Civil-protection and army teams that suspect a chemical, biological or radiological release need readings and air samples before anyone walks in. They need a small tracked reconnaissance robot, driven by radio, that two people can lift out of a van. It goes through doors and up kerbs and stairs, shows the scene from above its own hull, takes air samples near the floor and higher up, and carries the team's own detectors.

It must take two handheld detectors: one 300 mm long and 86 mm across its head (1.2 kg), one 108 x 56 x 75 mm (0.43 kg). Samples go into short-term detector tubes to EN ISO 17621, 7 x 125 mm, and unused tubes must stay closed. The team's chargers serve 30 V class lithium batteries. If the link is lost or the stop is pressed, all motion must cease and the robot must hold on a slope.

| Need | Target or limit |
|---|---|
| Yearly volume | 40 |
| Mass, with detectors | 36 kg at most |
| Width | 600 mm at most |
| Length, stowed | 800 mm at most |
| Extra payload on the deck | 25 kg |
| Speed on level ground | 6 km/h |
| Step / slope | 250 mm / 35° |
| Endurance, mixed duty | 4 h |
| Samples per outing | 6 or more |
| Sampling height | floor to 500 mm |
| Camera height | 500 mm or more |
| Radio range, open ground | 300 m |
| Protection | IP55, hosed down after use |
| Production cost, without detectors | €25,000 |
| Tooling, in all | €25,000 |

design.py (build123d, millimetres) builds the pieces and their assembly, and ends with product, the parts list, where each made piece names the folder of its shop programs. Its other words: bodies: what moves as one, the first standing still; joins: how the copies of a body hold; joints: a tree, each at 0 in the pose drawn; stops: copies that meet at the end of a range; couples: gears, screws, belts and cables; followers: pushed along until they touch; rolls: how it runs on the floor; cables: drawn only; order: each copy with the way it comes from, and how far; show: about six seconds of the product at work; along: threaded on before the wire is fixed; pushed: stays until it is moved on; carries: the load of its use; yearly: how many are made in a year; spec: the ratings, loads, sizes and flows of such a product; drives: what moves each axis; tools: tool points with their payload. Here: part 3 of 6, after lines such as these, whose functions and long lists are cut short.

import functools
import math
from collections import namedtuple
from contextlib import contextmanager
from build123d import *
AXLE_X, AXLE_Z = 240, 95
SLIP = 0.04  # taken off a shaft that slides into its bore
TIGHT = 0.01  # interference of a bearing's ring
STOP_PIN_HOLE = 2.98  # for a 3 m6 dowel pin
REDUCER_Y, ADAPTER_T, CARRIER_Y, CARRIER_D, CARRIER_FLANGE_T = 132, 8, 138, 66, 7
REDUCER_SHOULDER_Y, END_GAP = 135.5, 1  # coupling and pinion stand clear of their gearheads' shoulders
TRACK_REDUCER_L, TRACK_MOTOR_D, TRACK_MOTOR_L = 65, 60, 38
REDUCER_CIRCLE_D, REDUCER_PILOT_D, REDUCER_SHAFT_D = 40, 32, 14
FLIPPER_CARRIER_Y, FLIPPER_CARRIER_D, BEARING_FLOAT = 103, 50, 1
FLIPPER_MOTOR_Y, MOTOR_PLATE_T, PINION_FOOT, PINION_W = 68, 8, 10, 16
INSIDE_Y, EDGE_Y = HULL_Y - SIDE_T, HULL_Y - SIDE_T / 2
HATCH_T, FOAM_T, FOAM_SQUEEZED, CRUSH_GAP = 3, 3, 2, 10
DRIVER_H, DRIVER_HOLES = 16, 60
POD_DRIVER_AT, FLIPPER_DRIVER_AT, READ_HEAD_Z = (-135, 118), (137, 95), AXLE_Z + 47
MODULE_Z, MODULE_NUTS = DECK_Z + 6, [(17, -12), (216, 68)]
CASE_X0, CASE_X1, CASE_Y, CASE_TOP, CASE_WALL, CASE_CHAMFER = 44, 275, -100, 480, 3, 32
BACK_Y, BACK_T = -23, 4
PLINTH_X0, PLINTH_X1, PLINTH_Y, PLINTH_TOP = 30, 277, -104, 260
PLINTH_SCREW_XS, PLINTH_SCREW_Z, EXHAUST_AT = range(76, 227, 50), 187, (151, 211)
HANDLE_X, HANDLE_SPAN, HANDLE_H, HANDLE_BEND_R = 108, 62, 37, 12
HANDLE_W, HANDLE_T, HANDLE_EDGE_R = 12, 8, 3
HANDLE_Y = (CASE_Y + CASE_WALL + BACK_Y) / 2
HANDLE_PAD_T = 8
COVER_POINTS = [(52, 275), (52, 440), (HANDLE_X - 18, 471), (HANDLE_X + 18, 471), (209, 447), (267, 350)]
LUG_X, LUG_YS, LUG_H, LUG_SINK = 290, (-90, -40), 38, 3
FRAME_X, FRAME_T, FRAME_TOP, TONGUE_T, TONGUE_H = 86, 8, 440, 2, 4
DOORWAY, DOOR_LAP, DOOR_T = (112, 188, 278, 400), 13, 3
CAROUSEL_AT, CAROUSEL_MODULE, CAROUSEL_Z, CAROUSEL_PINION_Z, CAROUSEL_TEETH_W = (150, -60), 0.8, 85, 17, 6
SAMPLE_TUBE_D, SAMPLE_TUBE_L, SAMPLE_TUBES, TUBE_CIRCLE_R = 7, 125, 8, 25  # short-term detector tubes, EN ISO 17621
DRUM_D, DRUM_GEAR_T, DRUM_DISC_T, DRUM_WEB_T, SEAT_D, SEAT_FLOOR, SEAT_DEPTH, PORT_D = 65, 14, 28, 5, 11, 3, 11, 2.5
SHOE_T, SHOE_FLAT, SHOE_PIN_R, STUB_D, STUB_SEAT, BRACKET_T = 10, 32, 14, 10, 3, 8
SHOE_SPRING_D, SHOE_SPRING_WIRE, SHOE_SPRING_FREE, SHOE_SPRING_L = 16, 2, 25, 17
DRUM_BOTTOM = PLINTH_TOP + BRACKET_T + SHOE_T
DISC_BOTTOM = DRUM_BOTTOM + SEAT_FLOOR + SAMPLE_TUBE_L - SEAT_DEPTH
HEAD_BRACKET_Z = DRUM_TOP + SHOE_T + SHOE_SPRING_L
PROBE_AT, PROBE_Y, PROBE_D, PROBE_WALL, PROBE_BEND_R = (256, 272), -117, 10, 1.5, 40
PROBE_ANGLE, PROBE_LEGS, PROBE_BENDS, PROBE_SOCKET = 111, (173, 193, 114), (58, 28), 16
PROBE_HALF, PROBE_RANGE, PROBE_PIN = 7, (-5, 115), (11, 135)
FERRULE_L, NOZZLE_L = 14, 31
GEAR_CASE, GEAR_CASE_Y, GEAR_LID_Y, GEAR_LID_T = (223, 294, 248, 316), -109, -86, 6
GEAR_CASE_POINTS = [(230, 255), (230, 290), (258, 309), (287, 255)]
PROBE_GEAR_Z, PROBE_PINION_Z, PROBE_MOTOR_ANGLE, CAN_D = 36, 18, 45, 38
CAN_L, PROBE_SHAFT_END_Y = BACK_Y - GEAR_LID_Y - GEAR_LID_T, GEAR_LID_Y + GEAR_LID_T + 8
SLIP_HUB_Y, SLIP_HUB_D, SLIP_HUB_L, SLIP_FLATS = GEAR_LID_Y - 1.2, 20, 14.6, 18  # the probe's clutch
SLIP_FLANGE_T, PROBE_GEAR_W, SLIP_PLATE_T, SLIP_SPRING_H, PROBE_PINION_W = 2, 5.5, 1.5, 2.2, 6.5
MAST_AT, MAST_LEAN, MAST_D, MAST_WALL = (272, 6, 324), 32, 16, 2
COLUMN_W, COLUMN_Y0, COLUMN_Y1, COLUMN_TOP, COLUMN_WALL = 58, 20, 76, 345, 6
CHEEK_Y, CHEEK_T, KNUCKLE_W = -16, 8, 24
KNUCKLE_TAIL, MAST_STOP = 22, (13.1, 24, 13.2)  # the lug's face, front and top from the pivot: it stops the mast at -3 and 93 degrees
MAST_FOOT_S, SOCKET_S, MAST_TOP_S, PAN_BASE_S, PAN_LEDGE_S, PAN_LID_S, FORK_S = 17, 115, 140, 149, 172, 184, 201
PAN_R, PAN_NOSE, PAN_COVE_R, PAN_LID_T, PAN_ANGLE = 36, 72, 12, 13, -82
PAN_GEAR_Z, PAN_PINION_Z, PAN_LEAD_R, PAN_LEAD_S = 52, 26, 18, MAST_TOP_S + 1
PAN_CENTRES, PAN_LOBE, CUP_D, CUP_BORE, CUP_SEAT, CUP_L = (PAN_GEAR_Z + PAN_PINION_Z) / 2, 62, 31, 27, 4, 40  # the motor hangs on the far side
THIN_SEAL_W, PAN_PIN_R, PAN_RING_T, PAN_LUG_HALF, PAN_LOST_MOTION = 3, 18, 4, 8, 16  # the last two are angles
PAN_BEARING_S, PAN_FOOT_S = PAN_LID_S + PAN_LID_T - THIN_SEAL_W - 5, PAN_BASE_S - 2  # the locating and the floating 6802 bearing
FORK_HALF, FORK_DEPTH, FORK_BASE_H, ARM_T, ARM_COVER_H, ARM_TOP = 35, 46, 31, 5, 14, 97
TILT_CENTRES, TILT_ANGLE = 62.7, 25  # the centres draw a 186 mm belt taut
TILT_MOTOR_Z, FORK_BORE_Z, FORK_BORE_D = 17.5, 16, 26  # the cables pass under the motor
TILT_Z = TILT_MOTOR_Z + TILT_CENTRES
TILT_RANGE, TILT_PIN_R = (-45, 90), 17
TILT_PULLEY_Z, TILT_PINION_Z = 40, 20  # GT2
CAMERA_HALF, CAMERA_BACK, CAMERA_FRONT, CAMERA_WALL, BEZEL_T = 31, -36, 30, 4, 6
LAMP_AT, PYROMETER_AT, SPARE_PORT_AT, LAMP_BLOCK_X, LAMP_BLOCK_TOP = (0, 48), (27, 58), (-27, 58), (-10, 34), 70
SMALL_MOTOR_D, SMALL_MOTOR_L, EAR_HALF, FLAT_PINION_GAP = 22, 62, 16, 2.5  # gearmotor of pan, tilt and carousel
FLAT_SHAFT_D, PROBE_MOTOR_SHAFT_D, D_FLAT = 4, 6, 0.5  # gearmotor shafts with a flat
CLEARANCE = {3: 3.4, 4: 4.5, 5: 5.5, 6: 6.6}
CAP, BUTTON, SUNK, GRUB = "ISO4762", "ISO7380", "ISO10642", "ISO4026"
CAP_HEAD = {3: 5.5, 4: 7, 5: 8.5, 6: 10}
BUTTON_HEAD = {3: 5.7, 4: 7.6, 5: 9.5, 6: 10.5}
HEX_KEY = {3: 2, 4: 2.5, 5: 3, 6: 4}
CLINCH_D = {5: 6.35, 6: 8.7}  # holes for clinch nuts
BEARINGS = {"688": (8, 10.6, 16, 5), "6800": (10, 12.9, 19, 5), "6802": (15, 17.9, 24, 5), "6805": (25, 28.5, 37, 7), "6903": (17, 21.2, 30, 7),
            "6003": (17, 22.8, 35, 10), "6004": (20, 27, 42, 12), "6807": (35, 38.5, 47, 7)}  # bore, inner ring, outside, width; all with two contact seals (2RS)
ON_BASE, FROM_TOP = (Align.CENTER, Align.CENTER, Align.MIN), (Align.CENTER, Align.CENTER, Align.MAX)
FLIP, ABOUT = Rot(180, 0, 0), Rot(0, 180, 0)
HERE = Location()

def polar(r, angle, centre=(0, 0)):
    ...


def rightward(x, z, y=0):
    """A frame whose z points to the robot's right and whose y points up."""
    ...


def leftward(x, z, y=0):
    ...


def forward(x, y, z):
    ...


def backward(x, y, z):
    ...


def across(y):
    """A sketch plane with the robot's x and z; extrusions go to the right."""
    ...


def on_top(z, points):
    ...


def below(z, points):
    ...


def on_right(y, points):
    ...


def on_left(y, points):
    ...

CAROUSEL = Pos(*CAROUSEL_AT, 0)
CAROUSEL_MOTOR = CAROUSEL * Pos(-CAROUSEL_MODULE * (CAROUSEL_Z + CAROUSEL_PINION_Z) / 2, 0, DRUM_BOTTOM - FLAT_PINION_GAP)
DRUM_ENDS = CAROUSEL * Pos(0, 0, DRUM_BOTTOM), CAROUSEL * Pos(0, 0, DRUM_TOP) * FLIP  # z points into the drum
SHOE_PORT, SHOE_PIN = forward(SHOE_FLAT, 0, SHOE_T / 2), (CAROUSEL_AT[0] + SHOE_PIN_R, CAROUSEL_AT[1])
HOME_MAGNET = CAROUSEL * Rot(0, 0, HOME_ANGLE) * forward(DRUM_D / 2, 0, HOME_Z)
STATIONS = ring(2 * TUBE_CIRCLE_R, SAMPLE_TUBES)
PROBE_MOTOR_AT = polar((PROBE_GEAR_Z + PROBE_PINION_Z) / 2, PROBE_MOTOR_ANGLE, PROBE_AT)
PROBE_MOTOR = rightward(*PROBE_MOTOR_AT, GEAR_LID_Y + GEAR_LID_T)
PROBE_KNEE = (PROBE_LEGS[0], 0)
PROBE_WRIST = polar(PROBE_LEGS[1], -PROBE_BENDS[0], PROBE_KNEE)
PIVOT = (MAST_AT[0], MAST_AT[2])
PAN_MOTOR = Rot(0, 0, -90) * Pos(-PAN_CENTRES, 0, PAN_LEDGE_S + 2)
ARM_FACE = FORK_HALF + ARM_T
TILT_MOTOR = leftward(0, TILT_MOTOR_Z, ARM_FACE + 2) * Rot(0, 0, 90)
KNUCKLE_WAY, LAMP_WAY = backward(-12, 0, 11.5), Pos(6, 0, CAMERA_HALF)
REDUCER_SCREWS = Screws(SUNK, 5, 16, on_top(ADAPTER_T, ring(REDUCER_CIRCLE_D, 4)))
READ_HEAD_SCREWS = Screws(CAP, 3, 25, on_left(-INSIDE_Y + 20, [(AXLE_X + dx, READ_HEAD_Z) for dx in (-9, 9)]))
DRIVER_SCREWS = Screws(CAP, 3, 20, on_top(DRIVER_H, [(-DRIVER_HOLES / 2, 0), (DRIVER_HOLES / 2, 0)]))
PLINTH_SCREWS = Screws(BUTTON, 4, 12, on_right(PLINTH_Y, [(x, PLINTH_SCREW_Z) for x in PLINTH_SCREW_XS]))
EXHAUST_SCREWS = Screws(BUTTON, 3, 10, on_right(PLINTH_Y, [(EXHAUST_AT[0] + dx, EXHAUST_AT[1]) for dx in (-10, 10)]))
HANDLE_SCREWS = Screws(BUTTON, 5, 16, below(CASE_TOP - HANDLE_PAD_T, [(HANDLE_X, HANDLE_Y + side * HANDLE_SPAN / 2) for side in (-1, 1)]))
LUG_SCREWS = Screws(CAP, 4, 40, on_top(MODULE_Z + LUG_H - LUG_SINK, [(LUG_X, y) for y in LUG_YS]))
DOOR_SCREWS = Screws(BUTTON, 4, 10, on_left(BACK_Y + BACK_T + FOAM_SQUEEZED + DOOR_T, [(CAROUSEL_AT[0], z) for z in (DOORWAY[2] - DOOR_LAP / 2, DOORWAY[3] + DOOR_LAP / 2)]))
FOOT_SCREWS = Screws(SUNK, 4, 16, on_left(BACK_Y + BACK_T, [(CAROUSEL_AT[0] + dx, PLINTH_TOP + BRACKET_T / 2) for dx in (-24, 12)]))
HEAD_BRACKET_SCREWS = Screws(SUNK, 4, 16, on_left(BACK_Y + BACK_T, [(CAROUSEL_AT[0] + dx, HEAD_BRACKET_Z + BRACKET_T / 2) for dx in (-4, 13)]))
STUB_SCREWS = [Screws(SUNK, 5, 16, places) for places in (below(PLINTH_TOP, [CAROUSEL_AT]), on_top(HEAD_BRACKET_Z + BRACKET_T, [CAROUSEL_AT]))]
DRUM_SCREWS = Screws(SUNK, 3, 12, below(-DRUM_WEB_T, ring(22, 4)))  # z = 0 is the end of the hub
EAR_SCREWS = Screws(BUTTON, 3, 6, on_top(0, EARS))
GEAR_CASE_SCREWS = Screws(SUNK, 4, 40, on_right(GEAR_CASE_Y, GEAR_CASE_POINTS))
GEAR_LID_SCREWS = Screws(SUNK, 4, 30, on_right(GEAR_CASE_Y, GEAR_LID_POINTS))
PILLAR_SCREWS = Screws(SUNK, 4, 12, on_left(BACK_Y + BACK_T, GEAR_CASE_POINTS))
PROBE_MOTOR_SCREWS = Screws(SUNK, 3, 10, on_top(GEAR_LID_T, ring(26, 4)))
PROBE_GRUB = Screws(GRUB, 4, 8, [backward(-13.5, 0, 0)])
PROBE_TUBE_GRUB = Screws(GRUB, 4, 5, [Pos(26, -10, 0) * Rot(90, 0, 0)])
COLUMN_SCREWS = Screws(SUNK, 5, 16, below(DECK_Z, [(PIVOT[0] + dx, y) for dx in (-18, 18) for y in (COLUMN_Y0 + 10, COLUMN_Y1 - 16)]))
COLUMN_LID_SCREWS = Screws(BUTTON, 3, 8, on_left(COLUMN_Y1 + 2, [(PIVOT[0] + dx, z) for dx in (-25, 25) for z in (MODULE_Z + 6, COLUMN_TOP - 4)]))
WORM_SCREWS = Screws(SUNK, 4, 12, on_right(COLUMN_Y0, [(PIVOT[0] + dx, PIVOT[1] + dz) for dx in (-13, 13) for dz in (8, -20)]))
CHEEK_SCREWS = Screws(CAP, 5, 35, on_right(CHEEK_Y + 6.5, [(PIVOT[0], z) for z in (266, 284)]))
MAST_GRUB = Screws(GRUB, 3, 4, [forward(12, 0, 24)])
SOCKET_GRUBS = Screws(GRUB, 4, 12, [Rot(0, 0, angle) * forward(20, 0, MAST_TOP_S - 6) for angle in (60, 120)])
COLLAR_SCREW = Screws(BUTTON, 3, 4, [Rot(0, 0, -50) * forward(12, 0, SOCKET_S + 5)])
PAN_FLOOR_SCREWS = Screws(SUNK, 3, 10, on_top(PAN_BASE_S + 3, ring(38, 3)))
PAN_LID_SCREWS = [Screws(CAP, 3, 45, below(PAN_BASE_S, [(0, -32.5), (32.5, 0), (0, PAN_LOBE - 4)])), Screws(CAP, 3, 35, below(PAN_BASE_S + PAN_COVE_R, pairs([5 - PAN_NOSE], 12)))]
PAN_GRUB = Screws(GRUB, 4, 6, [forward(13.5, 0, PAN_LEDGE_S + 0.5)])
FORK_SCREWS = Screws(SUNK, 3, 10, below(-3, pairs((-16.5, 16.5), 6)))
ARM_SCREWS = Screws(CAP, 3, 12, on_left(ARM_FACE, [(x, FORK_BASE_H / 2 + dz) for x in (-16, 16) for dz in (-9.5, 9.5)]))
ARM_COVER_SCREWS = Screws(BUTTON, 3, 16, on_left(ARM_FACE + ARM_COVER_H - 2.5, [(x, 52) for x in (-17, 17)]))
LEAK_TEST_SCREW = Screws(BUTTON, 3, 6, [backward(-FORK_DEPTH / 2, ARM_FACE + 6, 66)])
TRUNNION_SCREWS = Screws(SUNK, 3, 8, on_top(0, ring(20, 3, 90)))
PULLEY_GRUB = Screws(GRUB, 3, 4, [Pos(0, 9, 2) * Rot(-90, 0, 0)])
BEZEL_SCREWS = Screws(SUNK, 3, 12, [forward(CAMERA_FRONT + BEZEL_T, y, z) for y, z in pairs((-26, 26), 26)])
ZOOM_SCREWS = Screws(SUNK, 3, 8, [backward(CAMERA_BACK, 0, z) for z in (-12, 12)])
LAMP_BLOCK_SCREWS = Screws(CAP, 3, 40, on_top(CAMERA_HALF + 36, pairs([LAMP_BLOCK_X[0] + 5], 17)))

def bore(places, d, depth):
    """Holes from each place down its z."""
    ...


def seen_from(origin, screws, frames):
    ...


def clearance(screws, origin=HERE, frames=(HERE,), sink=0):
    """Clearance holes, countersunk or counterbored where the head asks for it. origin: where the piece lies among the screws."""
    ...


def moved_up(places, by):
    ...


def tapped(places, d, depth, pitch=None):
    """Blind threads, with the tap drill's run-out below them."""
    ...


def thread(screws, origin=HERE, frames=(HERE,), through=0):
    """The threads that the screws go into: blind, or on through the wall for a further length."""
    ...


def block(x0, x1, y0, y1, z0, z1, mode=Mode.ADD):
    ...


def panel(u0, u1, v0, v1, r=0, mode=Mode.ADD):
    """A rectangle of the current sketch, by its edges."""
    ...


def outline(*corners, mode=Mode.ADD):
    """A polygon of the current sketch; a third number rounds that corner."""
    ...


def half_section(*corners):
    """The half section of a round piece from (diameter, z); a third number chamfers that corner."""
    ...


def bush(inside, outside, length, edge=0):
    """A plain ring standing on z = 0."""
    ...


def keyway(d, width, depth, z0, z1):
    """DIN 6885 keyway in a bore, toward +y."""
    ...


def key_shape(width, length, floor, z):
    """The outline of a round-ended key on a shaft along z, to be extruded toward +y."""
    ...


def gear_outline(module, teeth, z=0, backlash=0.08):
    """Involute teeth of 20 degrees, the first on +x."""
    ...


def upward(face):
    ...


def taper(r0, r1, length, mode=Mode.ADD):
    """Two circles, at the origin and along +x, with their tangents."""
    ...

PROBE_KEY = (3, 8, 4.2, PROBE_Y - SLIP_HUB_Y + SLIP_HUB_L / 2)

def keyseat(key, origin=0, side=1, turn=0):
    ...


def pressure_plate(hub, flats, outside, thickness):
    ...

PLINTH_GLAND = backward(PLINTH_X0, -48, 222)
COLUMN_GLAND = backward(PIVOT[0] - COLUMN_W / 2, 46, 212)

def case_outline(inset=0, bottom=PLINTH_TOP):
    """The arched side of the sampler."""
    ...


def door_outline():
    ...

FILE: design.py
def make_sampler_door():
    """Two thumb screws free it, and the carousel brings each tube to the opening."""
    with BuildPart() as piece:
        with BuildSketch(across(BACK_Y + BACK_T + FOAM_SQUEEZED)):
            door_outline()
        extrude(amount=-DOOR_T)
        clearance(DOOR_SCREWS)
    return piece.part


def make_door_gasket():
    """Closed-cell foam, squeezed from 3 to 2 mm."""
    with BuildPart() as piece:
        with BuildSketch(across(BACK_Y + BACK_T + FOAM_SQUEEZED)):
            door_outline()
            panel(*DOORWAY, 6, Mode.SUBTRACT)
        extrude(amount=FOAM_T)
        clearance(DOOR_SCREWS)
    return piece.part


def drive_notch(mode=Mode.SUBTRACT):
    """Room for the probe's gear case and motor can, and for a bead of sealant round them."""
    x0, x1, z0, z1 = GEAR_CASE
    block(x0 - 0.5, x1, GEAR_CASE_Y, GEAR_LID_Y + GEAR_LID_T + 0.5, z0 - 0.5, z1 + 0.5, mode)
    with Locations(rightward(*PROBE_MOTOR_AT, GEAR_LID_Y)):
        Cylinder(CAN_D / 2 + 0.5, BACK_Y - GEAR_LID_Y, align=FROM_TOP, mode=mode)


def make_sealant_bead():
    """Closes the notch in plinth and case round the probe's drive."""
    with BuildPart() as walls:
        block(CASE_X0, PLINTH_X1, PLINTH_Y, BACK_Y, MODULE_Z, PLINTH_TOP)
        block(CASE_X0, CASE_X1, CASE_Y, BACK_Y, PLINTH_TOP, CASE_TOP)
        block(CASE_X0, PLINTH_X1 - CASE_WALL, PLINTH_Y + CASE_WALL, BACK_Y, MODULE_Z, PLINTH_TOP - CASE_WALL, Mode.SUBTRACT)
        block(CASE_X0, CASE_X1 - CASE_WALL, CASE_Y + CASE_WALL, BACK_Y, MODULE_Z, CASE_TOP, Mode.SUBTRACT)
    with BuildPart() as piece:
        drive_notch(Mode.ADD)
        add(walls.part, mode=Mode.INTERSECT)
        with BuildSketch(across(GEAR_LID_Y + GEAR_LID_T)):
            panel(*GEAR_CASE, 6)
        extrude(amount=GEAR_LID_Y + GEAR_LID_T - GEAR_CASE_Y, mode=Mode.SUBTRACT)
        bore([PROBE_MOTOR], CAN_D, CAN_L)
    return piece.part


def make_plinth():
    with BuildPart() as piece:
        with BuildSketch(Plane.XY.offset(MODULE_Z)):
            outline((PLINTH_X0, BACK_Y), (PLINTH_X0, PLINTH_Y, 6), (PLINTH_X1, PLINTH_Y, 6), (PLINTH_X1, BACK_Y))
        extrude(amount=PLINTH_TOP - MODULE_Z)
        fillet([edge for edge in piece.edges().group_by(Axis.Z)[-1] if edge.center().Y < BACK_Y - 1], 2)
        block(CASE_X1 - CASE_WALL, CASE_X1, CASE_Y, BACK_Y, PLINTH_TOP, PROBE_MOTOR_AT[1] - 12)
        with BuildSketch(Plane.XY.offset(MODULE_Z)):
            x0, x1, y0 = PLINTH_X0 + CASE_WALL, PLINTH_X1 - CASE_WALL, PLINTH_Y + CASE_WALL
            outline((x0, BACK_Y), (x0, y0, 3), (x1, y0, 3), (x1, BACK_Y))
        extrude(amount=PLINTH_TOP - MODULE_Z - CASE_WALL, mode=Mode.SUBTRACT)
        x0, y0 = CASE_X0 + CASE_WALL + 0.3, CASE_Y + CASE_WALL + 0.3
        block(x0, GEAR_CASE[0], y0, BACK_Y, PLINTH_TOP, PLINTH_TOP + TONGUE_H)  # a tongue inside the case's rim
        block(x0 + TONGUE_T, CASE_X1 - CASE_WALL, y0 + TONGUE_T, BACK_Y, MODULE_Z, PLINTH_TOP + TONGUE_H, Mode.SUBTRACT)
        with BuildSketch(Plane.XY.offset(MODULE_Z)):
            for y in LUG_YS:
                outline((PLINTH_X1 - 1, y - 6.5), (LUG_X + 7, y - 6.5, 2), (LUG_X + 7, y + 6.5, 2), (PLINTH_X1 - 1, y + 6.5))
        extrude(amount=LUG_H)
        clearance(LUG_SCREWS, sink=LUG_SINK)
        drive_notch()
        clearance(PLINTH_SCREWS)
        clearance(EXHAUST_SCREWS)
        bore(on_right(PLINTH_Y, [EXHAUST_AT]), 7.4, CASE_WALL)
        bore([PLINTH_GLAND], 12.4, CASE_WALL)
    return piece.part


def make_sampler_case():
    depth = BACK_Y - CASE_Y
    with BuildPart() as piece:
        with BuildSketch(across(BACK_Y)):
            case_outline()
        extrude(amount=depth)
        fillet([edge for edge in piece.edges().group_by(Axis.Y)[0] if edge.center().Z > PLINTH_TOP + 1], 3)
        with BuildSketch(across(BACK_Y)):
            case_outline(CASE_WALL, PLINTH_TOP - 1)
        extrude(amount=depth - CASE_WALL, mode=Mode.SUBTRACT)
        with BuildSketch(across(BACK_Y)):  # bosses for inserts
            with Locations(*COVER_POINTS):
                Circle(6.5)
        extrude(amount=9.5)
        block(HANDLE_X - 20, HANDLE_X + 20, CASE_Y + 1, BACK_Y, CASE_TOP - HANDLE_PAD_T, CASE_TOP - 2)  # leads the handle's pull to two screws
        bore(on_left(BACK_Y, COVER_POINTS), 4, 8)
        clearance(HANDLE_SCREWS)
        drive_notch()
        block(CASE_X1 - 8, CASE_X1, CASE_Y, BACK_Y, PLINTH_TOP, PROBE_MOTOR_AT[1], Mode.SUBTRACT)
    return piece.part


def make_handle():
    half = HANDLE_SPAN / 2
    with BuildPart() as piece:
        with BuildLine():
            FilletPolyline((0, -half, 0), (0, -half, HANDLE_H), (0, half, HANDLE_H), (0, half, 0), radius=HANDLE_BEND_R)
        with BuildSketch():
            with Locations((0, -half)):
                RectangleRounded(HANDLE_W, HANDLE_T, HANDLE_EDGE_R)
        sweep()
        thread(HANDLE_SCREWS, Pos(HANDLE_X, HANDLE_Y, CASE_TOP))
    return piece.part


def make_exhaust_block():
    """Leads the pump's outlet through the plinth's wall."""
    with BuildPart() as piece:
        with BuildSketch():
            RectangleRounded(28, 12, 2)
        extrude(amount=-14)
        bore([HERE], 5, 14)
        thread(EXHAUST_SCREWS, rightward(*EXHAUST_AT, PLINTH_Y + CASE_WALL), through=8)
    return piece.part


def stub_seat(face):
    """Where a bracket takes the carousel's stub and the pin of a shoe; face is the side toward the drum."""
    bore([face], STUB_D + 0.1, STUB_SEAT)
    bore([face * Pos(SHOE_PIN_R, 0)], 4 - TIGHT, BRACKET_T)


def make_carousel_foot():
    """Carries the carousel and its motor."""
    x, y = CAROUSEL_AT
    motor, top = CAROUSEL_MOTOR.position, PLINTH_TOP + BRACKET_T
    with BuildPart() as piece:
        with BuildSketch(Plane.XY.offset(PLINTH_TOP)):
            outline((motor.X - 17, BACK_Y), (motor.X - 17, y - 22, 6), (x + 22, y - 22, 10), (x + 22, BACK_Y))
        extrude(amount=motor.Z - 2 - PLINTH_TOP)
        block(motor.X + 5, x + 22, y - 22, BACK_Y, top, motor.Z, Mode.SUBTRACT)
        bore([CAROUSEL_MOTOR], 25, motor.Z - PLINTH_TOP)
        stub_seat(CAROUSEL * Pos(0, 0, top))
        clearance(STUB_SCREWS[0])
        thread(FOOT_SCREWS)
        thread(EAR_SCREWS, frames=[CAROUSEL_MOTOR])
    return piece.part


def make_carousel_bracket():
    """Steadies the stub's top and seats the spring."""
    x, y = CAROUSEL_AT
    with BuildPart() as piece:
        with BuildSketch(Plane.XY.offset(HEAD_BRACKET_Z)):
            outline((x - 11, BACK_Y), (x - 11, y - 11, 8), (x + 20, y - 11, 8), (x + 20, BACK_Y))
        extrude(amount=BRACKET_T)
        stub_seat(CAROUSEL * Pos(0, 0, HEAD_BRACKET_Z) * FLIP)
        clearance(STUB_SCREWS[1])
        thread(HEAD_BRACKET_SCREWS)
    return piece.part


STUB_Z = PLINTH_TOP + BRACKET_T - STUB_SEAT


def make_carousel_stub():
    length = HEAD_BRACKET_Z + STUB_SEAT - STUB_Z
    with BuildPart() as piece:
        revolve(half_section((0, 0), (STUB_D, 0, 0.5), (STUB_D, length, 0.5), (0, length)), Axis.Z)
        for screws in STUB_SCREWS:
            thread(screws, CAROUSEL * Pos(0, 0, STUB_Z))
    return piece.part


HUB_L = DISC_BOTTOM - DRUM_BOTTOM - DRUM_GEAR_T

def make_carousel_hub():
    """Joins gear and disc, and runs on the stub."""
    inside, pilot, end = STUB_D + 0.2, 14 - 2 * SLIP, HUB_L + DRUM_WEB_T
    with BuildPart() as piece:
        revolve(half_section((inside, -DRUM_WEB_T), (pilot, -DRUM_WEB_T, 0.5), (pilot, 0), (30, 0, 0.5), (30, HUB_L, 0.5), (pilot, HUB_L), (pilot, end, 0.5), (inside, end)), Axis.Z)
        thread(DRUM_SCREWS, frames=[HERE, Pos(0, 0, HUB_L) * FLIP])
    return piece.part


def tube_seats(thickness):
    """z = 0 slides on a shoe. There an O-ring closes each seat's port, except at the one station where the shoe is drilled."""
    bore([FLIP], 35, thickness - DRUM_WEB_T)
    bore([FLIP], 14, thickness)
    bore(on_top(thickness, STATIONS), SEAT_D, thickness - SEAT_FLOOR)
    bore(below(0, STATIONS), PORT_D, SEAT_FLOOR)
    bore(below(0, STATIONS), 6, 1.25)
    clearance(DRUM_SCREWS, frames=[Pos(0, 0, thickness)])


def make_carousel_disc():
    """Its seats are 14 mm deeper than the tubes need: pushed up, a tube leaves the gear's seal and swings out."""
    with BuildPart() as piece:
        Cylinder(DRUM_D / 2, DRUM_DISC_T, align=ON_BASE)
        tube_seats(DRUM_DISC_T)
        bore([DRUM_ENDS[1].inverse() * HOME_MAGNET], 4.1, 2.2)
    return piece.part


def make_carousel_gear():
    with BuildPart() as piece:
        extrude(gear_outline(CAROUSEL_MODULE, CAROUSEL_Z), amount=CAROUSEL_TEETH_W)
        Cylinder(DRUM_D / 2, DRUM_GEAR_T, align=ON_BASE)
        tube_seats(DRUM_GEAR_T)
    return piece.part


def d_section(d):
    """A gearmotor's shaft or the bore for it, with the flat toward +x."""
    with BuildSketch() as shape:
        Circle(d / 2)
        panel(d / 2 - D_FLAT, d, -d, d, mode=Mode.SUBTRACT)
    return shape.sketch


def pinion(module, teeth, width, shaft):
    """Driven by the flat of its motor's shaft, and held there by retaining compound."""
    with BuildPart() as piece:
        extrude(gear_outline(module, teeth), amount=width)
        extrude(d_section(shaft + SLIP), amount=width, mode=Mode.SUBTRACT)
    return piece.part


def make_carousel_pinion():
    return pinion(CAROUSEL_MODULE, CAROUSEL_PINION_Z, CAROUSEL_TEETH_W - 0.5, FLAT_SHAFT_D)


def make_seal_shoe():
    """Covers all of the drum's ports and leads the air through one. Both shoes float on the stub, and one spring closes both faces."""
    with BuildPart() as piece:
        with BuildSketch():
            Circle(SHOE_FLAT + 1)
            panel(-TUBE_CIRCLE_R - 3.5, SHOE_FLAT, -DRUM_D, DRUM_D, mode=Mode.INTERSECT)
        extrude(amount=SHOE_T)
        bore([FLIP], STUB_D + 0.2, SHOE_T)
        bore(below(0, [(SHOE_PIN_R, 0)]), 4.2, SHOE_T)
        bore(below(0, STATIONS[:1]), PORT_D, SHOE_T / 2 + 1.5)
        tapped([SHOE_PORT], 5, 5.5)
    return piece.part


def make_shoe_spring():
    """Presses with 100 N."""
    return bush(SHOE_SPRING_D - 2 * SHOE_SPRING_WIRE, SHOE_SPRING_D, SHOE_SPRING_L)


def stop_slot(plane, radius, first, last, depth):
    """The way of a 3 mm stop pin from one end of a range to the other; the pin meets the slot's ends 0.5 mm further on."""
    with BuildSketch(plane) as slot:
        SlotArc(Edge.make_three_point_arc(*[polar(radius, angle) for angle in (first, (first + last) / 2, last)]), 4)
    extrude(slot.sketch, amount=-depth, mode=Mode.SUBTRACT)


def make_gear_case():
    with BuildPart() as piece:
        with BuildSketch(across(GEAR_LID_Y)):
            panel(*GEAR_CASE, 6)
        extrude(amount=GEAR_LID_Y - GEAR_CASE_Y)
        with BuildSketch(across(GEAR_LID_Y)):
            with Locations(Pos(*PROBE_AT) * Rot(0, 0, PROBE_MOTOR_ANGLE)):
                taper(21, 12, (PROBE_GEAR_Z + PROBE_PINION_Z) / 2)
        extrude(amount=GEAR_LID_Y - GEAR_CASE_Y - 6, mode=Mode.SUBTRACT)
        bore(on_right(GEAR_CASE_Y, [PROBE_AT]), 14, 6)
        bore(on_right(GEAR_CASE_Y, [PROBE_MOTOR_AT]), 10, 6)  # M10 x 1 for the grease plug
        stop_slot(Plane(rightward(*PROBE_AT, GEAR_CASE_Y)), PROBE_PIN[0], *[PROBE_ANGLE + PROBE_PIN[1] - end for end in PROBE_RANGE], 3)
        clearance(GEAR_CASE_SCREWS)
        clearance(GEAR_LID_SCREWS)
    return piece.part


def make_gear_lid():
    with BuildPart() as piece:
        with BuildSketch(across(GEAR_LID_Y)):
            panel(*GEAR_CASE, 6)
        extrude(amount=-GEAR_LID_T)
        bore(on_right(GEAR_LID_Y, [PROBE_AT]), 14, GEAR_LID_T)
        bore(on_right(GEAR_LID_Y, [PROBE_MOTOR_AT]), 16, GEAR_LID_T)
        clearance(PROBE_MOTOR_SCREWS, frames=[PROBE_MOTOR])
        thread(GEAR_LID_SCREWS, through=1)
        clearance(GEAR_CASE_SCREWS)
    return piece.part


def make_probe_pillar():
    with BuildPart() as piece:
        revolve(half_section((0, 0), (9, 0, 0.3), (9, CAN_L, 0.3), (0, CAN_L)), Axis.Z)
        for screws in (GEAR_CASE_SCREWS, PILLAR_SCREWS):
            thread(screws, rightward(*GEAR_CASE_POINTS[0], BACK_Y))
    return piece.part


def make_motor_can():
    with BuildPart() as piece:
        add(bush(CAN_D - 5, CAN_D, CAN_L, 0.3))
        bore([backward(-CAN_D / 2, 0, 8)], 6, 4)  # for the motor's lead
    return piece.part


def make_probe_shaft():
    """Hollow: the sample comes in by the cross hole and leaves by the barb. z = 0 is the plane of the probe."""
    shaft, clip, end, seal = 12 - SLIP, PROBE_Y - GEAR_LID_Y - GEAR_LID_T, PROBE_Y - PROBE_SHAFT_END_Y, PROBE_Y - GEAR_CASE_Y - 3
    with BuildPart() as piece:
        revolve(half_section((0, end), (shaft, end, 0.5), (shaft, clip - 1.2), (11.5, clip - 1.2), (11.5, clip - 0.1), (shaft, clip - 0.1),
                             (shaft, seal - 1), (9.6, seal - 1), (9.6, seal + 1), (shaft, seal + 1), (shaft, PROBE_HALF - 2), (18, PROBE_HALF - 2), (18, PROBE_HALF, 0.5), (0, PROBE_HALF)), Axis.Z)
        tapped(below(end, [(0, 0)]), 5, 7)
        bore(below(end, [(0, 0)]), 4, 3 - end)
        bore([forward(6, 0, 0)], 4, 6)
        block(-7, -5.5, -6, 6, -4, 4, Mode.SUBTRACT)  # flat for the knuckle's set screw
        keyseat(PROBE_KEY)
    return piece.part


def make_probe_gear():
    """Turns freely on the slip hub, and drives it by friction on both faces."""
    with BuildPart() as piece:
        extrude(gear_outline(1, PROBE_GEAR_Z), amount=PROBE_GEAR_W)
        bore([FLIP], SLIP_HUB_D + SLIP, PROBE_GEAR_W)
    return piece.part


SLIP_PLATE_Z = SLIP_FLANGE_T + PROBE_GEAR_W


def make_slip_hub():
    """Keyed on the probe's shaft. A nut on its M20 x 1 thread sets the disc spring to 1.6 kN, and the greased gear slips at 5 N m:
    13 N at the nozzle, under the gearhead's peak and under a third of what bends the tube."""
    with BuildPart() as piece:
        revolve(half_section((12, 0, 0.3), (32, 0, 0.3), (32, SLIP_FLANGE_T), (SLIP_HUB_D, SLIP_FLANGE_T), (SLIP_HUB_D, SLIP_HUB_L, 0.5), (12, SLIP_HUB_L, 0.3)), Axis.Z)
        keyway(12, 3, 1.4, 0, SLIP_HUB_L)
        for side in (-1, 1):  # the flats take the pressure plate along
            block(side * SLIP_FLATS / 2, side * SLIP_HUB_D, -SLIP_HUB_D, SLIP_HUB_D, SLIP_PLATE_Z - 0.5, SLIP_HUB_L, Mode.SUBTRACT)
    return piece.part


def make_slip_plate():
    return pressure_plate(SLIP_HUB_D, SLIP_FLATS, 40, SLIP_PLATE_T)


def make_probe_pinion():
    return pinion(1, PROBE_PINION_Z, PROBE_PINION_W, PROBE_MOTOR_SHAFT_D)


def make_probe_knuckle():
    with BuildPart() as piece:
        with BuildSketch() as shape:
            Circle(14)
            with Locations((26, 0)):
                Circle(10.5)
            panel(0, 46, -8, 8)
            fillet([v for v in shape.vertices() if 5 < v.X < 40], 4.5)
        extrude(amount=PROBE_HALF, both=True)
        bore([Pos(0, 0, PROBE_HALF)], 12, 2 * PROBE_HALF)
        bore([Pos(0, 0, PROBE_HALF)], 18.4, 2)  # the shaft's head lies flush, 6 mm from the flipper's belt
        bore([Pos(26, 0, PROBE_HALF)], 15, 0.5)
        bore(below(-PROBE_HALF, [polar(*PROBE_PIN)]), STOP_PIN_HOLE, 8)  # stop pin
        bore([forward(46, 0, 0)], PROBE_D + 0.05, 46 - PROBE_SOCKET)
        bore([forward(46, 0, 0)], 5, 46)
        bore([backward(-14, 0, 0)], PROBE_GRUB.d, 10)
        bore(moved_up(PROBE_TUBE_GRUB.places, 0.5), PROBE_TUBE_GRUB.d, 8)
    return piece.part


PROBE_TUBE_CUTBACK = NOZZLE_L + 4


def make_probe_tube():
    end = polar(PROBE_LEGS[2] - PROBE_TUBE_CUTBACK, -sum(PROBE_BENDS), PROBE_WRIST)
    with BuildPart() as piece:
        with BuildLine():
            FilletPolyline((PROBE_SOCKET, 0), PROBE_KNEE, PROBE_WRIST, end, radius=PROBE_BEND_R)
        with BuildSketch(Plane.YZ.offset(PROBE_SOCKET)):
            Circle(PROBE_D / 2)
            Circle(PROBE_D / 2 - PROBE_WALL, mode=Mode.SUBTRACT)
        sweep()
    return piece.part


def make_ferrule():
    """Bonded on the probe's end; an M8 x 1 spigot takes the nozzle."""
    with BuildPart() as piece:
        revolve(half_section((PROBE_D + 0.05, 0), (13, 0, 0.5), (13, FERRULE_L), (6.6, FERRULE_L), (6.6, FERRULE_L + 2), (8, FERRULE_L + 2), (8, FERRULE_L + 8, 0.5),
                             (4, FERRULE_L + 8), (4, 10), (PROBE_D + 0.05, 10)), Axis.Z)
    return piece.part


def make_nozzle():
    with BuildPart() as piece:
        revolve(half_section((0, 0), (12, 0, 0.3), (12, 14), (10, 18), (10, NOZZLE_L, 1), (0, NOZZLE_L)), Axis.Z)
        tapped([FLIP], 8, 10, pitch=1)
        bore([FLIP], 4, NOZZLE_L)
    return piece.part


# ---------------------------------------------------------------- mast


def make_column():
    x0, x1 = PIVOT[0] - COLUMN_W / 2, PIVOT[0] + COLUMN_W / 2
    with BuildPart() as piece:
        with BuildSketch(across(COLUMN_Y1)):
            panel(x0, x1, MODULE_Z, COLUMN_TOP, 2)
        extrude(amount=COLUMN_Y1 - COLUMN_Y0)
        with BuildSketch(across(COLUMN_Y1)):
            panel(x0 + 4, x1 - 4, MODULE_Z + 16, COLUMN_TOP - 4, 10.5)
        extrude(amount=COLUMN_Y1 - COLUMN_Y0 - COLUMN_WALL, mode=Mode.SUBTRACT)
        bore(on_right(COLUMN_Y0, [PIVOT]), 19 - TIGHT, 5)  # 6800 bearing
        bore(on_right(COLUMN_Y0, [PIVOT]), 16, COLUMN_WALL)
        bore([COLUMN_GLAND], 12, 4)  # M12 x 1.5
        clearance(WORM_SCREWS)
        thread(CHEEK_SCREWS, through=1)
        thread(COLUMN_SCREWS)
        thread(COLUMN_LID_SCREWS)
    return piece.part


def make_column_lid():
    with BuildPart() as piece:
        with BuildSketch(across(COLUMN_Y1)):
            panel(PIVOT[0] - COLUMN_W / 2, PIVOT[0] + COLUMN_W / 2, MODULE_Z, COLUMN_TOP, 2)
        extrude(amount=-2)
        clearance(COLUMN_LID_SCREWS)
    return piece.part


def make_cheek():
    """Holds the outer bearing of the mast's pivot. The knuckle's tail and its front meet the lug at the ends of the range."""
    (x, z), (face, front, top) = PIVOT, MAST_STOP
    foot = [(x - 15, z - 68, 4), (x + 15, z - 68, 4), (x + 15, z - 45, 12), (x + front, z - 34, 6), (x + front, z - top, 0.5)]
    with BuildPart() as piece:
        with BuildSketch(across(CHEEK_Y)):
            outline(*foot, (x + 15, z - top, 4.5), (x + 15, z + 15, 14), (x - 15, z + 15, 14))
        extrude(amount=-CHEEK_T)
        with BuildSketch(across(CHEEK_Y)):
            outline(*foot, (x + face, z - top, 0.5), (x + face, z - 30, 4.5), (x - 15, z - 30))
        extrude(amount=CHEEK_Y - COLUMN_Y0)
        bore(on_left(CHEEK_Y + CHEEK_T, [PIVOT]), 19 - TIGHT, 5)  # 6800 bearing
        bore(on_left(CHEEK_Y + CHEEK_T, [PIVOT]), 16, CHEEK_T)
        clearance(CHEEK_SCREWS, sink=6.5)
    return piece.part


def make_mast_knuckle():
    with BuildPart() as piece:
        with BuildSketch(Plane.XZ):
            outline((-12, -KNUCKLE_TAIL, 16), (12, -KNUCKLE_TAIL, 0.5), (12, 32, 2), (-12, 32, 2))
        extrude(amount=KNUCKLE_W / 2, both=True)
        bore([rightward(0, 0, -KNUCKLE_W / 2)], 10.02, KNUCKLE_W)
        bore([forward(12, 0, 0)], 3.99, 24)  # 0.02 tight on the cross pin
        bore([Pos(0, 0, 32)], MAST_D + 0.05, 32 - MAST_FOOT_S)
        bore([Pos(0, 0, 32)], MAST_D - 2 * MAST_WALL, 26)
        bore([KNUCKLE_WAY], 10, 9)  # M10 x 1 for the cable gland
        bore(MAST_GRUB.places, MAST_GRUB.d, 8)
    return piece.part


def make_mast_tube():
    return bush(MAST_D - 2 * MAST_WALL, MAST_D, MAST_TOP_S - MAST_FOOT_S)


def make_mast_socket():
    """Clamps on the mast's tube. The pan axle's lower 6802 bearing slides into its top and floats there."""
    stop, face, seat, floor = MAST_TOP_S - SOCKET_S, PAN_BASE_S - SOCKET_S, 24 + SLIP, PAN_FOOT_S - BEARING_FLOAT - SOCKET_S
    with BuildPart() as piece:
        revolve(half_section((MAST_D + 0.05, 0, 0.5), (22, 0, 0.5), (22, 10), (46, 13, 1), (46, face), (30 - SLIP, face), (30 - SLIP, face + 3, 0.3),
                             (seat, face + 3, 0.5), (seat, floor), (21, floor), (21, face - 5), (12, face - 5), (12, stop), (MAST_D + 0.05, stop)), Axis.Z)
        origin = Pos(0, 0, SOCKET_S)
        bore(moved_up(seen_from(origin, SOCKET_GRUBS, [HERE]), 3), SOCKET_GRUBS.d, 18)
        thread(COLLAR_SCREW, origin, through=2)
        thread(PAN_FLOOR_SCREWS, origin)
        with BuildSketch(Plane.XY.offset(PAN_LEAD_S - SOCKET_S)):  # for the pan motor's lead
            SlotCenterPoint((-PAN_LEAD_R / 2, 0), (0, 0), 4)
        extrude(amount=12, mode=Mode.SUBTRACT)
    return piece.part


def pan_outline(radius, nose, lobe, half):
    """The round base with its nose behind and the motor's lobe on the far side."""
    with BuildSketch() as shape:
        outline((-nose, -half, 9), (half, -half), (half, lobe, 9), (-half, lobe, 9), (-half, half, 9), (-nose, half, 9))
        Circle(radius)
        fillet([v for v in shape.vertices() if abs(math.hypot(v.X, v.Y) - radius) < 0.01 and min(abs(v.X - half), abs(v.Y + half)) < 0.01], 6.5)
    add(shape.sketch)


def pan_block():
    """The pan housing before the cove is cut under its nose."""
    floor = PAN_BASE_S + 3
    with BuildPart() as piece:
        with BuildSketch(Plane.XY.offset(PAN_BASE_S)):
            pan_outline(PAN_R, PAN_NOSE, PAN_LOBE, 24)
        extrude(amount=PAN_LID_S - PAN_BASE_S)
        with BuildSketch(Plane.XY.offset(PAN_LEDGE_S)):
            pan_outline(29, PAN_NOSE - 10, PAN_LOBE - 8, 20)
        extrude(amount=PAN_LID_S - PAN_LEDGE_S, mode=Mode.SUBTRACT)
        with BuildSketch(Plane.XY.offset(PAN_LEDGE_S)):
            panel(10 - PAN_NOSE, 0, -18, 18, 9)
        extrude(amount=floor + PAN_COVE_R - PAN_LEDGE_S, mode=Mode.SUBTRACT)
        with BuildSketch(Plane.XY.offset(PAN_LEDGE_S)):
            Circle(27)
            SlotCenterPoint((0, PAN_CENTRES / 2), (0, PAN_CENTRES), SMALL_MOTOR_D + 3)
        extrude(amount=floor - PAN_LEDGE_S, mode=Mode.SUBTRACT)
        bore([Pos(0, 0, floor)], 30, 3)
        bore(below(PAN_BASE_S, [(0, PAN_CENTRES)]), CUP_D - 2, CUP_SEAT)
        clearance(PAN_FLOOR_SCREWS)
        for screws in PAN_LID_SCREWS:
            bore([Pos(place.position.X, place.position.Y, PAN_LID_S) for place in screws.places], CLEARANCE[screws.d], PAN_LID_S - PAN_BASE_S)
        bore([Pos(-PAN_LEAD_R, 0, floor)], 4, 3)  # for the pan motor's lead
        thread(EAR_SCREWS, frames=[PAN_MOTOR])
    return piece.part


def pan_cove():
    with BuildSketch(Plane.XZ) as shape:
        panel(-2 * PAN_NOSE, -PAN_R - 1, PAN_BASE_S - 2 * PAN_COVE_R, PAN_BASE_S + PAN_COVE_R, PAN_COVE_R)
    return shape.sketch


def make_pan_housing():
    with BuildPart() as piece:
        add(pan_block())
        extrude(pan_cove(), amount=PAN_R, both=True, mode=Mode.SUBTRACT)
    return piece.part


def make_motor_cup():
    """Bonded in the pan housing's floor; closes it round the motor and its lead."""
    spigot, top = CUP_D - 2 - SLIP, CUP_SEAT - 0.5
    with BuildPart() as piece:
        revolve(half_section((0, -CUP_L), (CUP_D, -CUP_L, 1), (CUP_D, 0), (spigot, 0), (spigot, top, 0.3), (CUP_BORE, top), (CUP_BORE, 1.5 - CUP_L), (0, 1.5 - CUP_L)), Axis.Z)
    return piece.part


def sector(radius, half):
    """A wedge of the current sketch about +x."""
    with BuildSketch() as shape:
        with BuildLine():
            CenterArc((0, 0), radius, -half, 2 * half)
            Polyline(polar(radius, half), (0, 0), polar(radius, -half))
        make_face()
    add(upward(shape.face()))


def make_pan_lid():
    top = PAN_LID_S + PAN_LID_T
    with BuildPart() as piece:
        with BuildSketch(Plane.XY.offset(PAN_LID_S)):
            pan_outline(PAN_R, PAN_NOSE, PAN_LOBE, 24)
        extrude(amount=PAN_LID_T)
        with BuildSketch(Plane.XY.offset(PAN_LID_S)):
            panel(10 - PAN_NOSE, -24, -20, 20, 9)
            panel(-20, 20, 24, PAN_LOBE - 8, 9)
        extrude(amount=PAN_LID_T - 2.5, mode=Mode.SUBTRACT)
        bore([Pos(0, 0, top)], 24 - TIGHT, top - PAN_BEARING_S)  # 6802 bearing and 18 x 24 x 3 seal
        bore([Pos(0, 0, top)], 21, PAN_LID_T)
        with BuildSketch(Plane.XY.offset(PAN_LID_S)) as room:  # for the stop ring and its lug
            Circle(PAN_PIN_R + 2.5)
            sector(PAN_PIN_R + 10, PAN_LUG_HALF + PAN_LOST_MOTION)
            fillet([v for v in room.vertices() if math.hypot(v.X, v.Y) > PAN_PIN_R + 9], 3.5)
            Circle(12, mode=Mode.SUBTRACT)
        extrude(amount=PAN_RING_T - 1, mode=Mode.SUBTRACT)
        for screws in PAN_LID_SCREWS:
            thread(screws, through=4)
    return piece.part


def make_pan_stop_ring():
    """The gear's pin takes its lug along to either side of the lid's pocket, which stops the pan at 183 degrees each way."""
    with BuildPart() as piece:
        with BuildSketch():
            Circle(PAN_PIN_R - 1.8)
            sector(PAN_PIN_R + 6, PAN_LUG_HALF)
            Circle(12.15, mode=Mode.SUBTRACT)
        extrude(amount=PAN_RING_T)
    return piece.part


def make_pan_axle():
    """Hollow for the head's cables; z = 0 is the fork's underside. The lower bearing is pressed on until it is flush with the foot."""
    foot, shoulder = PAN_FOOT_S - FORK_S, PAN_BEARING_S + 5 - FORK_S
    with BuildPart() as piece:
        revolve(half_section((9, foot, 0.5), (15 + TIGHT / 2, foot, 0.5), (15 + TIGHT / 2, shoulder), (18, shoulder, 0.4), (18, -3), (44, -3, 0.3), (44, 0), (14 - SLIP, 0), (14 - SLIP, 2, 0.3), (9, 2, 0.5)), Axis.Z)
        clearance(FORK_SCREWS)
    return piece.part


PAN_GEAR_S = PAN_LEDGE_S + 2 + FLAT_PINION_GAP
PAN_PIN = Pos(*polar(PAN_PIN_R, 180 + PAN_ANGLE))


def make_pan_gear():
    with BuildPart() as piece:
        extrude(gear_outline(1, PAN_GEAR_Z), amount=6)
        Cylinder(13, 8, align=FROM_TOP)
        Cylinder(8.75, PAN_BEARING_S - PAN_GEAR_S, align=ON_BASE)
        bore([Pos(0, 0, PAN_BEARING_S - PAN_GEAR_S)], 15 + SLIP, 30)
        bore([PAN_PIN * FLIP], STOP_PIN_HOLE, 6)
        thread(PAN_GRUB, Pos(0, 0, PAN_GEAR_S), through=2)
    return piece.part


def make_pan_pinion():
    return pinion(1, PAN_PINION_Z, 6, FLAT_SHAFT_D)


def make_fork_base():
    with BuildPart() as piece:
        Box(FORK_DEPTH, 2 * FORK_HALF, FORK_BASE_H, align=ON_BASE)
        bore([leftward(0, FORK_BORE_Z, FORK_HALF)], FORK_BORE_D, 2 * FORK_HALF)  # tilt motor and cables
        bore([FLIP], 14, 10)
        thread(FORK_SCREWS)
        thread(ARM_SCREWS, frames=[HERE, Rot(0, 0, 180)])
    return piece.part


def arm_outline(inset=0):
    panel(inset - FORK_DEPTH / 2, FORK_DEPTH / 2 - inset, inset, ARM_TOP - inset, 3 - inset)


def make_fork_arm():
    with BuildPart() as piece:
        with BuildSketch(across(ARM_FACE)):
            arm_outline()
        extrude(amount=ARM_T)
        axis = rightward(0, TILT_Z, FORK_HALF)
        with Locations(axis):
            Cylinder(11.5, THIN_SEAL_W, align=ON_BASE)
        bore([leftward(0, TILT_Z, ARM_FACE)], 19 - TIGHT, ARM_T + THIN_SEAL_W)  # 6800 bearing and 12 x 19 x 3 seal
        half = (TILT_RANGE[1] - TILT_RANGE[0]) / 2
        stop_slot(Plane(axis), TILT_PIN_R, -90 - half, half - 90, 2.5)
        bore([leftward(0, FORK_BORE_Z, ARM_FACE)], FORK_BORE_D, ARM_T)
        clearance(ARM_SCREWS)
        thread(ARM_COVER_SCREWS, through=1)
        thread(EAR_SCREWS, frames=[TILT_MOTOR], through=2)
    return piece.part


def make_arm_cover():
    with BuildPart() as piece:
        with BuildSketch(across(ARM_FACE)):
            arm_outline()
        extrude(amount=-ARM_COVER_H)
        chamfer(piece.edges().group_by(Axis.Y)[-1], 1)
        with BuildSketch(across(ARM_FACE)):
            arm_outline(2)
            with Locations(*[(place.position.X, place.position.Z) for place in ARM_COVER_SCREWS.places]):
                Circle(4.5, mode=Mode.SUBTRACT)
        extrude(amount=2 - ARM_COVER_H, mode=Mode.SUBTRACT)
        clearance(ARM_COVER_SCREWS, sink=2.5)
        port = LEAK_TEST_SCREW.places[0].position
        block(port.X + 1, port.X + 6, port.Y - 4, ARM_FACE + ARM_COVER_H - 1, port.Z - 4, port.Z + 4)  # the head is leak-tested here
        bore(LEAK_TEST_SCREW.places, 4, 6)
    return piece.part


def trunnion(beyond):
    """Its flange lies inside the camera case, whose outer face is z = 0; it reaches beyond the fork's arm."""
    journal, flange = FORK_HALF - CAMERA_HALF, -CAMERA_WALL - 4
    end = journal + ARM_T + beyond
    with BuildPart() as piece:
        revolve(half_section((6, flange, 0.5), (28, flange, 0.3), (28, -CAMERA_WALL), (12 - SLIP, -CAMERA_WALL), (12 - SLIP, journal, 0.3), (10 + TIGHT / 2, journal), (10 + TIGHT / 2, end, 0.5), (6, end, 0.5)), Axis.Z)
        thread(TRUNNION_SCREWS, through=1)
    return piece.part


def make_drive_trunnion():
    return trunnion(11)


def make_cable_trunnion():
    return trunnion(0.5)


TRUNNIONS = {-1: rightward(0, 0, -CAMERA_HALF), 1: leftward(0, 0, CAMERA_HALF)}
TILT_PIN = rightward(*polar(TILT_PIN_R, -90 - sum(TILT_RANGE) / 2), CAMERA_HALF - CAMERA_WALL) * FLIP


def make_camera_case():
    with BuildPart() as piece:
        with BuildSketch(Plane.YZ.offset(CAMERA_BACK)):
            RectangleRounded(2 * CAMERA_HALF, 2 * CAMERA_HALF, 4)
        extrude(amount=CAMERA_FRONT - CAMERA_BACK)
        with BuildSketch(Plane.YZ.offset(CAMERA_BACK + CAMERA_WALL)):
            RectangleRounded(2 * (CAMERA_HALF - CAMERA_WALL), 2 * (CAMERA_HALF - CAMERA_WALL), 12)
        extrude(amount=CAMERA_FRONT - CAMERA_BACK, mode=Mode.SUBTRACT)
        bore(TRUNNIONS.values(), 12, CAMERA_WALL)
        bore([TILT_PIN * Pos(0, 0, CAMERA_WALL)], STOP_PIN_HOLE, CAMERA_WALL + 1)  # stop pin
        bore([LAMP_WAY], 8, CAMERA_WALL)  # leads of lamp and pyrometer
        clearance(TRUNNION_SCREWS, frames=TRUNNIONS.values())
        thread(LAMP_BLOCK_SCREWS, through=2)
        thread(BEZEL_SCREWS)
        clearance(ZOOM_SCREWS)
    return piece.part


def make_bezel():
    face = forward(CAMERA_FRONT + BEZEL_T, 0, 0)
    with BuildPart() as piece:
        with BuildSketch(Plane.YZ.offset(CAMERA_FRONT)):
            RectangleRounded(2 * CAMERA_HALF, 2 * CAMERA_HALF, 4)
        extrude(amount=BEZEL_T)
        with BuildSketch(Plane.YZ.offset(CAMERA_FRONT + BEZEL_T)):
            RectangleRounded(48, 48, 9)
        extrude(amount=-1, mode=Mode.SUBTRACT)
        bore([face], 37, 1.8)
        bore([face], 32.2, 4)
        bore([face], 28, BEZEL_T)
        clearance(BEZEL_SCREWS)
    return piece.part


def make_lamp_block():
    x0, x1 = LAMP_BLOCK_X
    with BuildPart() as piece:
        with BuildSketch(Plane.YZ.offset(x0)):
            outline((-27, CAMERA_HALF), (27, CAMERA_HALF), (37, 44, 5), (37, LAMP_BLOCK_TOP, 6), (-37, LAMP_BLOCK_TOP, 6), (-37, 44, 5))
        extrude(amount=x1 - x0)
        bore([forward(x1, *LAMP_AT)], 28.3, 24)
        bore([forward(x1, *PYROMETER_AT)], 12.3, x1)
        bore([forward(x1, *SPARE_PORT_AT)], 12.3, 10)
        block(0, 12, -8, 23, CAMERA_HALF, 62, Mode.SUBTRACT)  # room for the leads
        clearance(LAMP_BLOCK_SCREWS, sink=3)
    return piece.part


# ---------------------------------------------------------------- bought parts


def make_screw(kind, d, length):
    head = {CAP: d, BUTTON: 0.55 * d, SUNK: 0, GRUB: 0}[kind]
    neck = {CAP: [(d, 0), (CAP_HEAD[d], 0), (CAP_HEAD[d], head, 0.1 * d)],
            BUTTON: [(d, 0), (BUTTON_HEAD[d], 0), (BUTTON_HEAD[d], 0.15 * head), (0.8 * BUTTON_HEAD[d], 0.65 * head), (0.45 * BUTTON_HEAD[d], head)],
            SUNK: [(d, -0.62 * d), (2.24 * d, 0)], GRUB: [(d, 0)]}[kind]
    with BuildPart() as piece:
        revolve(half_section((0, -length), (d, -length, 0.1 * d), *neck, (0, head)), Axis.Z)
        with BuildSketch(Plane.XY.offset(head)):
            RegularPolygon((d if kind == GRUB else 2 * HEX_KEY[d]) / 4, 6, major_radius=False)
        extrude(amount=-0.35 * d, mode=Mode.SUBTRACT)
    return piece.part


def make_nut(d, flats, height):
    with BuildPart() as piece:
        with BuildSketch():
            RegularPolygon(flats / 2, 6, major_radius=False)
            Circle(d / 2, mode=Mode.SUBTRACT)
        extrude(amount=height)
    return piece.part


def make_slotted_nut(d, outside, height):
    with BuildPart() as piece:
        add(bush(d, outside, height))
        with PolarLocations(outside / 2, 4):
            Box(4, 5, height, align=ON_BASE, mode=Mode.SUBTRACT)
    return piece.part


def make_inner_ring(size):
    inside, ring_d, _, width = BEARINGS[size]
    return bush(inside, ring_d, width, 0.3)


def make_outer_ring(size):
    _, ring_d, outside, width = BEARINGS[size]
    with BuildPart() as piece:
        race = outside - (ring_d - BEARINGS[size][0])
        revolve(half_section((ring_d + 0.1, 0.3), (race, 0.3), (race, 0), (outside, 0, 0.3), (outside, width, 0.3), (race, width), (race, width - 0.3), (ring_d + 0.1, width - 0.3)), Axis.Z)
    return piece.part


def make_o_ring(inside, cord):
    with BuildPart() as piece:
        Torus((inside + cord) / 2, cord / 2)
    return piece.part


def make_lip_seal(inside, outside, width=7):
    wall, back = 0.3 * (outside - inside), 0.7 * width
    with BuildPart() as piece:
        revolve(half_section((outside + 0.2, 0, 0.4), (outside + 0.2, width), (inside + wall / 3, width), (inside - 0.4, 0.3 * width), (inside + wall, 0.2 * width),
                             (inside + wall, back), (outside - wall, back), (outside - wall, 0)), Axis.Z)
    return piece.part


def make_circlip(inside, outside, thickness):
    with BuildPart() as piece:
        add(bush(inside, outside, thickness))
        block(-2, 2, 0, -outside, 0, thickness, Mode.SUBTRACT)
    return piece.part


def make_key(key, height):
    width, length, floor, _ = key
    with BuildPart() as piece:
        extrude(key_shape(width - 0.02, length - 0.2, floor, 0), amount=height)
    return piece.part


def turned_unit(*corners):
    with BuildPart() as piece:
        revolve(half_section(*corners), Axis.Z)
    return piece.part


def make_disc_spring(inside, outside, thickness, height):
    """At its fitted height."""
    return turned_unit((inside, 0), (outside, height - thickness), (outside, height), (inside, thickness))


def make_clinch_nut(d):
    shank, head = CLINCH_D[d] + 0.03, 2 * d - 1
    return turned_unit((d, -1.4), (shank, -1.4), (shank, 0), (head, 0), (head, 4.5), (d + 1.8, 4.5), (d + 1.8, 12.2, 0.5), (0, 12.2), (0, 9), (d, 9))


def make_plain_bush():
    return turned_unit((12.03, -6), (14.04, -6), (14.04, 0), (20, 0), (20, 1), (12.03, 1))


def planetary_case(reducer, motor_d, motor):
    """A 52 mm planetary gearmotor behind z = 0: reducer, motor, then brake and encoder."""
    back = -reducer - motor
    with BuildPart() as piece:
        revolve(half_section((0, back - 24), (45, back - 24, 2), (45, back), (motor_d, back, 1), (motor_d, -reducer, 1), (52, -reducer), (52, 0, 0.5),
                             (REDUCER_PILOT_D, 0), (REDUCER_PILOT_D, 3, 0.3), (17.1, 3), (17.1, -20), (0, -20)), Axis.Z)
        bore(REDUCER_SCREWS.places, REDUCER_SCREWS.d, REDUCER_SCREWS.length + 2)
    return piece.part


def make_track_motor():
    return planetary_case(TRACK_REDUCER_L, TRACK_MOTOR_D, TRACK_MOTOR_L)


def make_flipper_motor():
    return planetary_case(92, 60, 30)


def reducer_shaft(shoulder, key):
    """A gearhead's output with its DIN 6885 key."""
    end = shoulder + key + 2
    with BuildPart() as piece:
        revolve(half_section((0, -19.9), (17, -19.9), (17, shoulder), (REDUCER_SHAFT_D, shoulder), (REDUCER_SHAFT_D, end, 0.5), (0, end)), Axis.Z)
        extrude(key_shape(4.98, key, 4, (shoulder + end) / 2), amount=5)
    return piece.part


def make_track_motor_shaft():
    return reducer_shaft(REDUCER_SHOULDER_Y - REDUCER_Y, 20)


def make_flipper_motor_shaft():
    return reducer_shaft(PINION_FOOT - END_GAP, 28)


def make_flat_motor():
    """22 mm planetary gearmotor with its encoder and a flange of two ears, behind z = 0. The flat on its shaft drives the pinion."""
    with BuildPart() as piece:
        Cylinder(SMALL_MOTOR_D / 2, SMALL_MOTOR_L, align=FROM_TOP)
        with BuildSketch():
            SlotCenterToCenter(2 * EAR_HALF, 6.4, rotation=90)
        extrude(amount=-2)
        bore(EAR_SCREWS.places, 3.2, 2)
        bore([HERE], 4.06, 8)
    return piece.part


def motor_shaft(d, foot, end, flat):
    with BuildPart() as piece:
        revolve(half_section((0, foot), (d, foot), (d, end, 0.3), (0, end)), Axis.Z)
        block(d / 2 - D_FLAT, d, -d, d, flat, end, Mode.SUBTRACT)
    return piece.part


def make_flat_motor_shaft():
    return motor_shaft(FLAT_SHAFT_D, -7.95, 8.5, FLAT_PINION_GAP)

def make_probe_motor():
    with BuildPart() as piece:
        revolve(half_section((0, -56), (32, -56, 1), (32, 0, 0.3), (16 - SLIP, 0), (16 - SLIP, 2), (6.06, 2), (6.06, -12), (0, -12)), Axis.Z)
        bore(PROBE_MOTOR_SCREWS.places, 3, PROBE_MOTOR_SCREWS.length + 2)
    return piece.part


def make_probe_motor_shaft():
    return motor_shaft(PROBE_MOTOR_SHAFT_D, -11.95, 16.5, 7.5)


WORM_MOTOR = rightward(*PIVOT, COLUMN_Y0 + COLUMN_WALL)


def make_mast_motor():
    """Worm gearmotor; its shaft leaves along z. The slip clutch between worm wheel and shaft, and the shaft's encoder, lie under the cap at its back."""
    with BuildPart() as piece:
        with BuildSketch():
            panel(-18, 18, -28, 14, 6)
        extrude(amount=-34)
        with Locations(Pos(0, -28, -18) * Rot(90, 0, 0)):
            Cylinder(15.5, 66, align=ON_BASE)
        with Locations((0, 0, -34)):
            Cylinder(13.5, 13, align=FROM_TOP)
        bore([HERE], 10.06, 28)
        bore(seen_from(WORM_MOTOR, WORM_SCREWS, [HERE]), 4, WORM_SCREWS.length + 2)
    return piece.part


def make_mast_motor_shaft():
    with BuildPart() as piece:
        revolve(half_section((0, -27.95), (9.98, -27.95), (9.98, 40, 0.5), (0, 40)), Axis.Z)
        bore([forward(5, 0, COLUMN_Y0 + COLUMN_WALL - MAST_AT[1])], 4, 10)
    return piece.part


def gt2_radius(teeth):
    return teeth / math.pi - 0.25


def make_tilt_pulley():
    d = 2 * gt2_radius(TILT_PULLEY_Z)
    with BuildPart() as piece:
        revolve(half_section((10.02, 0), (18, 0), (18, 3.8), (d + 3, 3.8), (d + 3, 4.3), (d, 4.3), (d, 10.5), (d + 3, 10.5), (d + 3, 11), (10.02, 11)), Axis.Z)
        bore(PULLEY_GRUB.places, 3, 5)
    return piece.part


def make_tilt_pinion():
    with BuildPart() as piece:
        Cylinder(gt2_radius(TILT_PINION_Z), 6.2, align=ON_BASE)
        extrude(d_section(FLAT_SHAFT_D + SLIP), amount=6.2, mode=Mode.SUBTRACT)
    return piece.part


def make_tilt_belt():
    r0, r1, length = gt2_radius(TILT_PULLEY_Z), gt2_radius(TILT_PINION_Z), TILT_CENTRES
    with BuildPart() as piece:
        with BuildSketch():
            taper(r0 + 1, r1 + 1, length)
            taper(r0, r1, length, Mode.SUBTRACT)
        extrude(amount=6)
    return piece.part


def make_magnet_ring():
    return bush(24 + SLIP, 40, 8, 0.3)


def make_read_head():
    with BuildPart() as piece:
        block(AXLE_X - 14, AXLE_X + 14, -INSIDE_Y, 20 - INSIDE_Y, READ_HEAD_Z - 8, READ_HEAD_Z + 6)
        block(AXLE_X - 10, AXLE_X + 10, 13 - INSIDE_Y, 20 - INSIDE_Y, AXLE_Z + 21, READ_HEAD_Z - 8)
        clearance(READ_HEAD_SCREWS)
    return piece.part


def make_driver():
    with BuildPart() as piece:
        Box(70, 46, DRIVER_H, align=ON_BASE)
        chamfer(piece.edges().filter_by(Axis.Z), 2)
        clearance(DRIVER_SCREWS)
    return piece.part
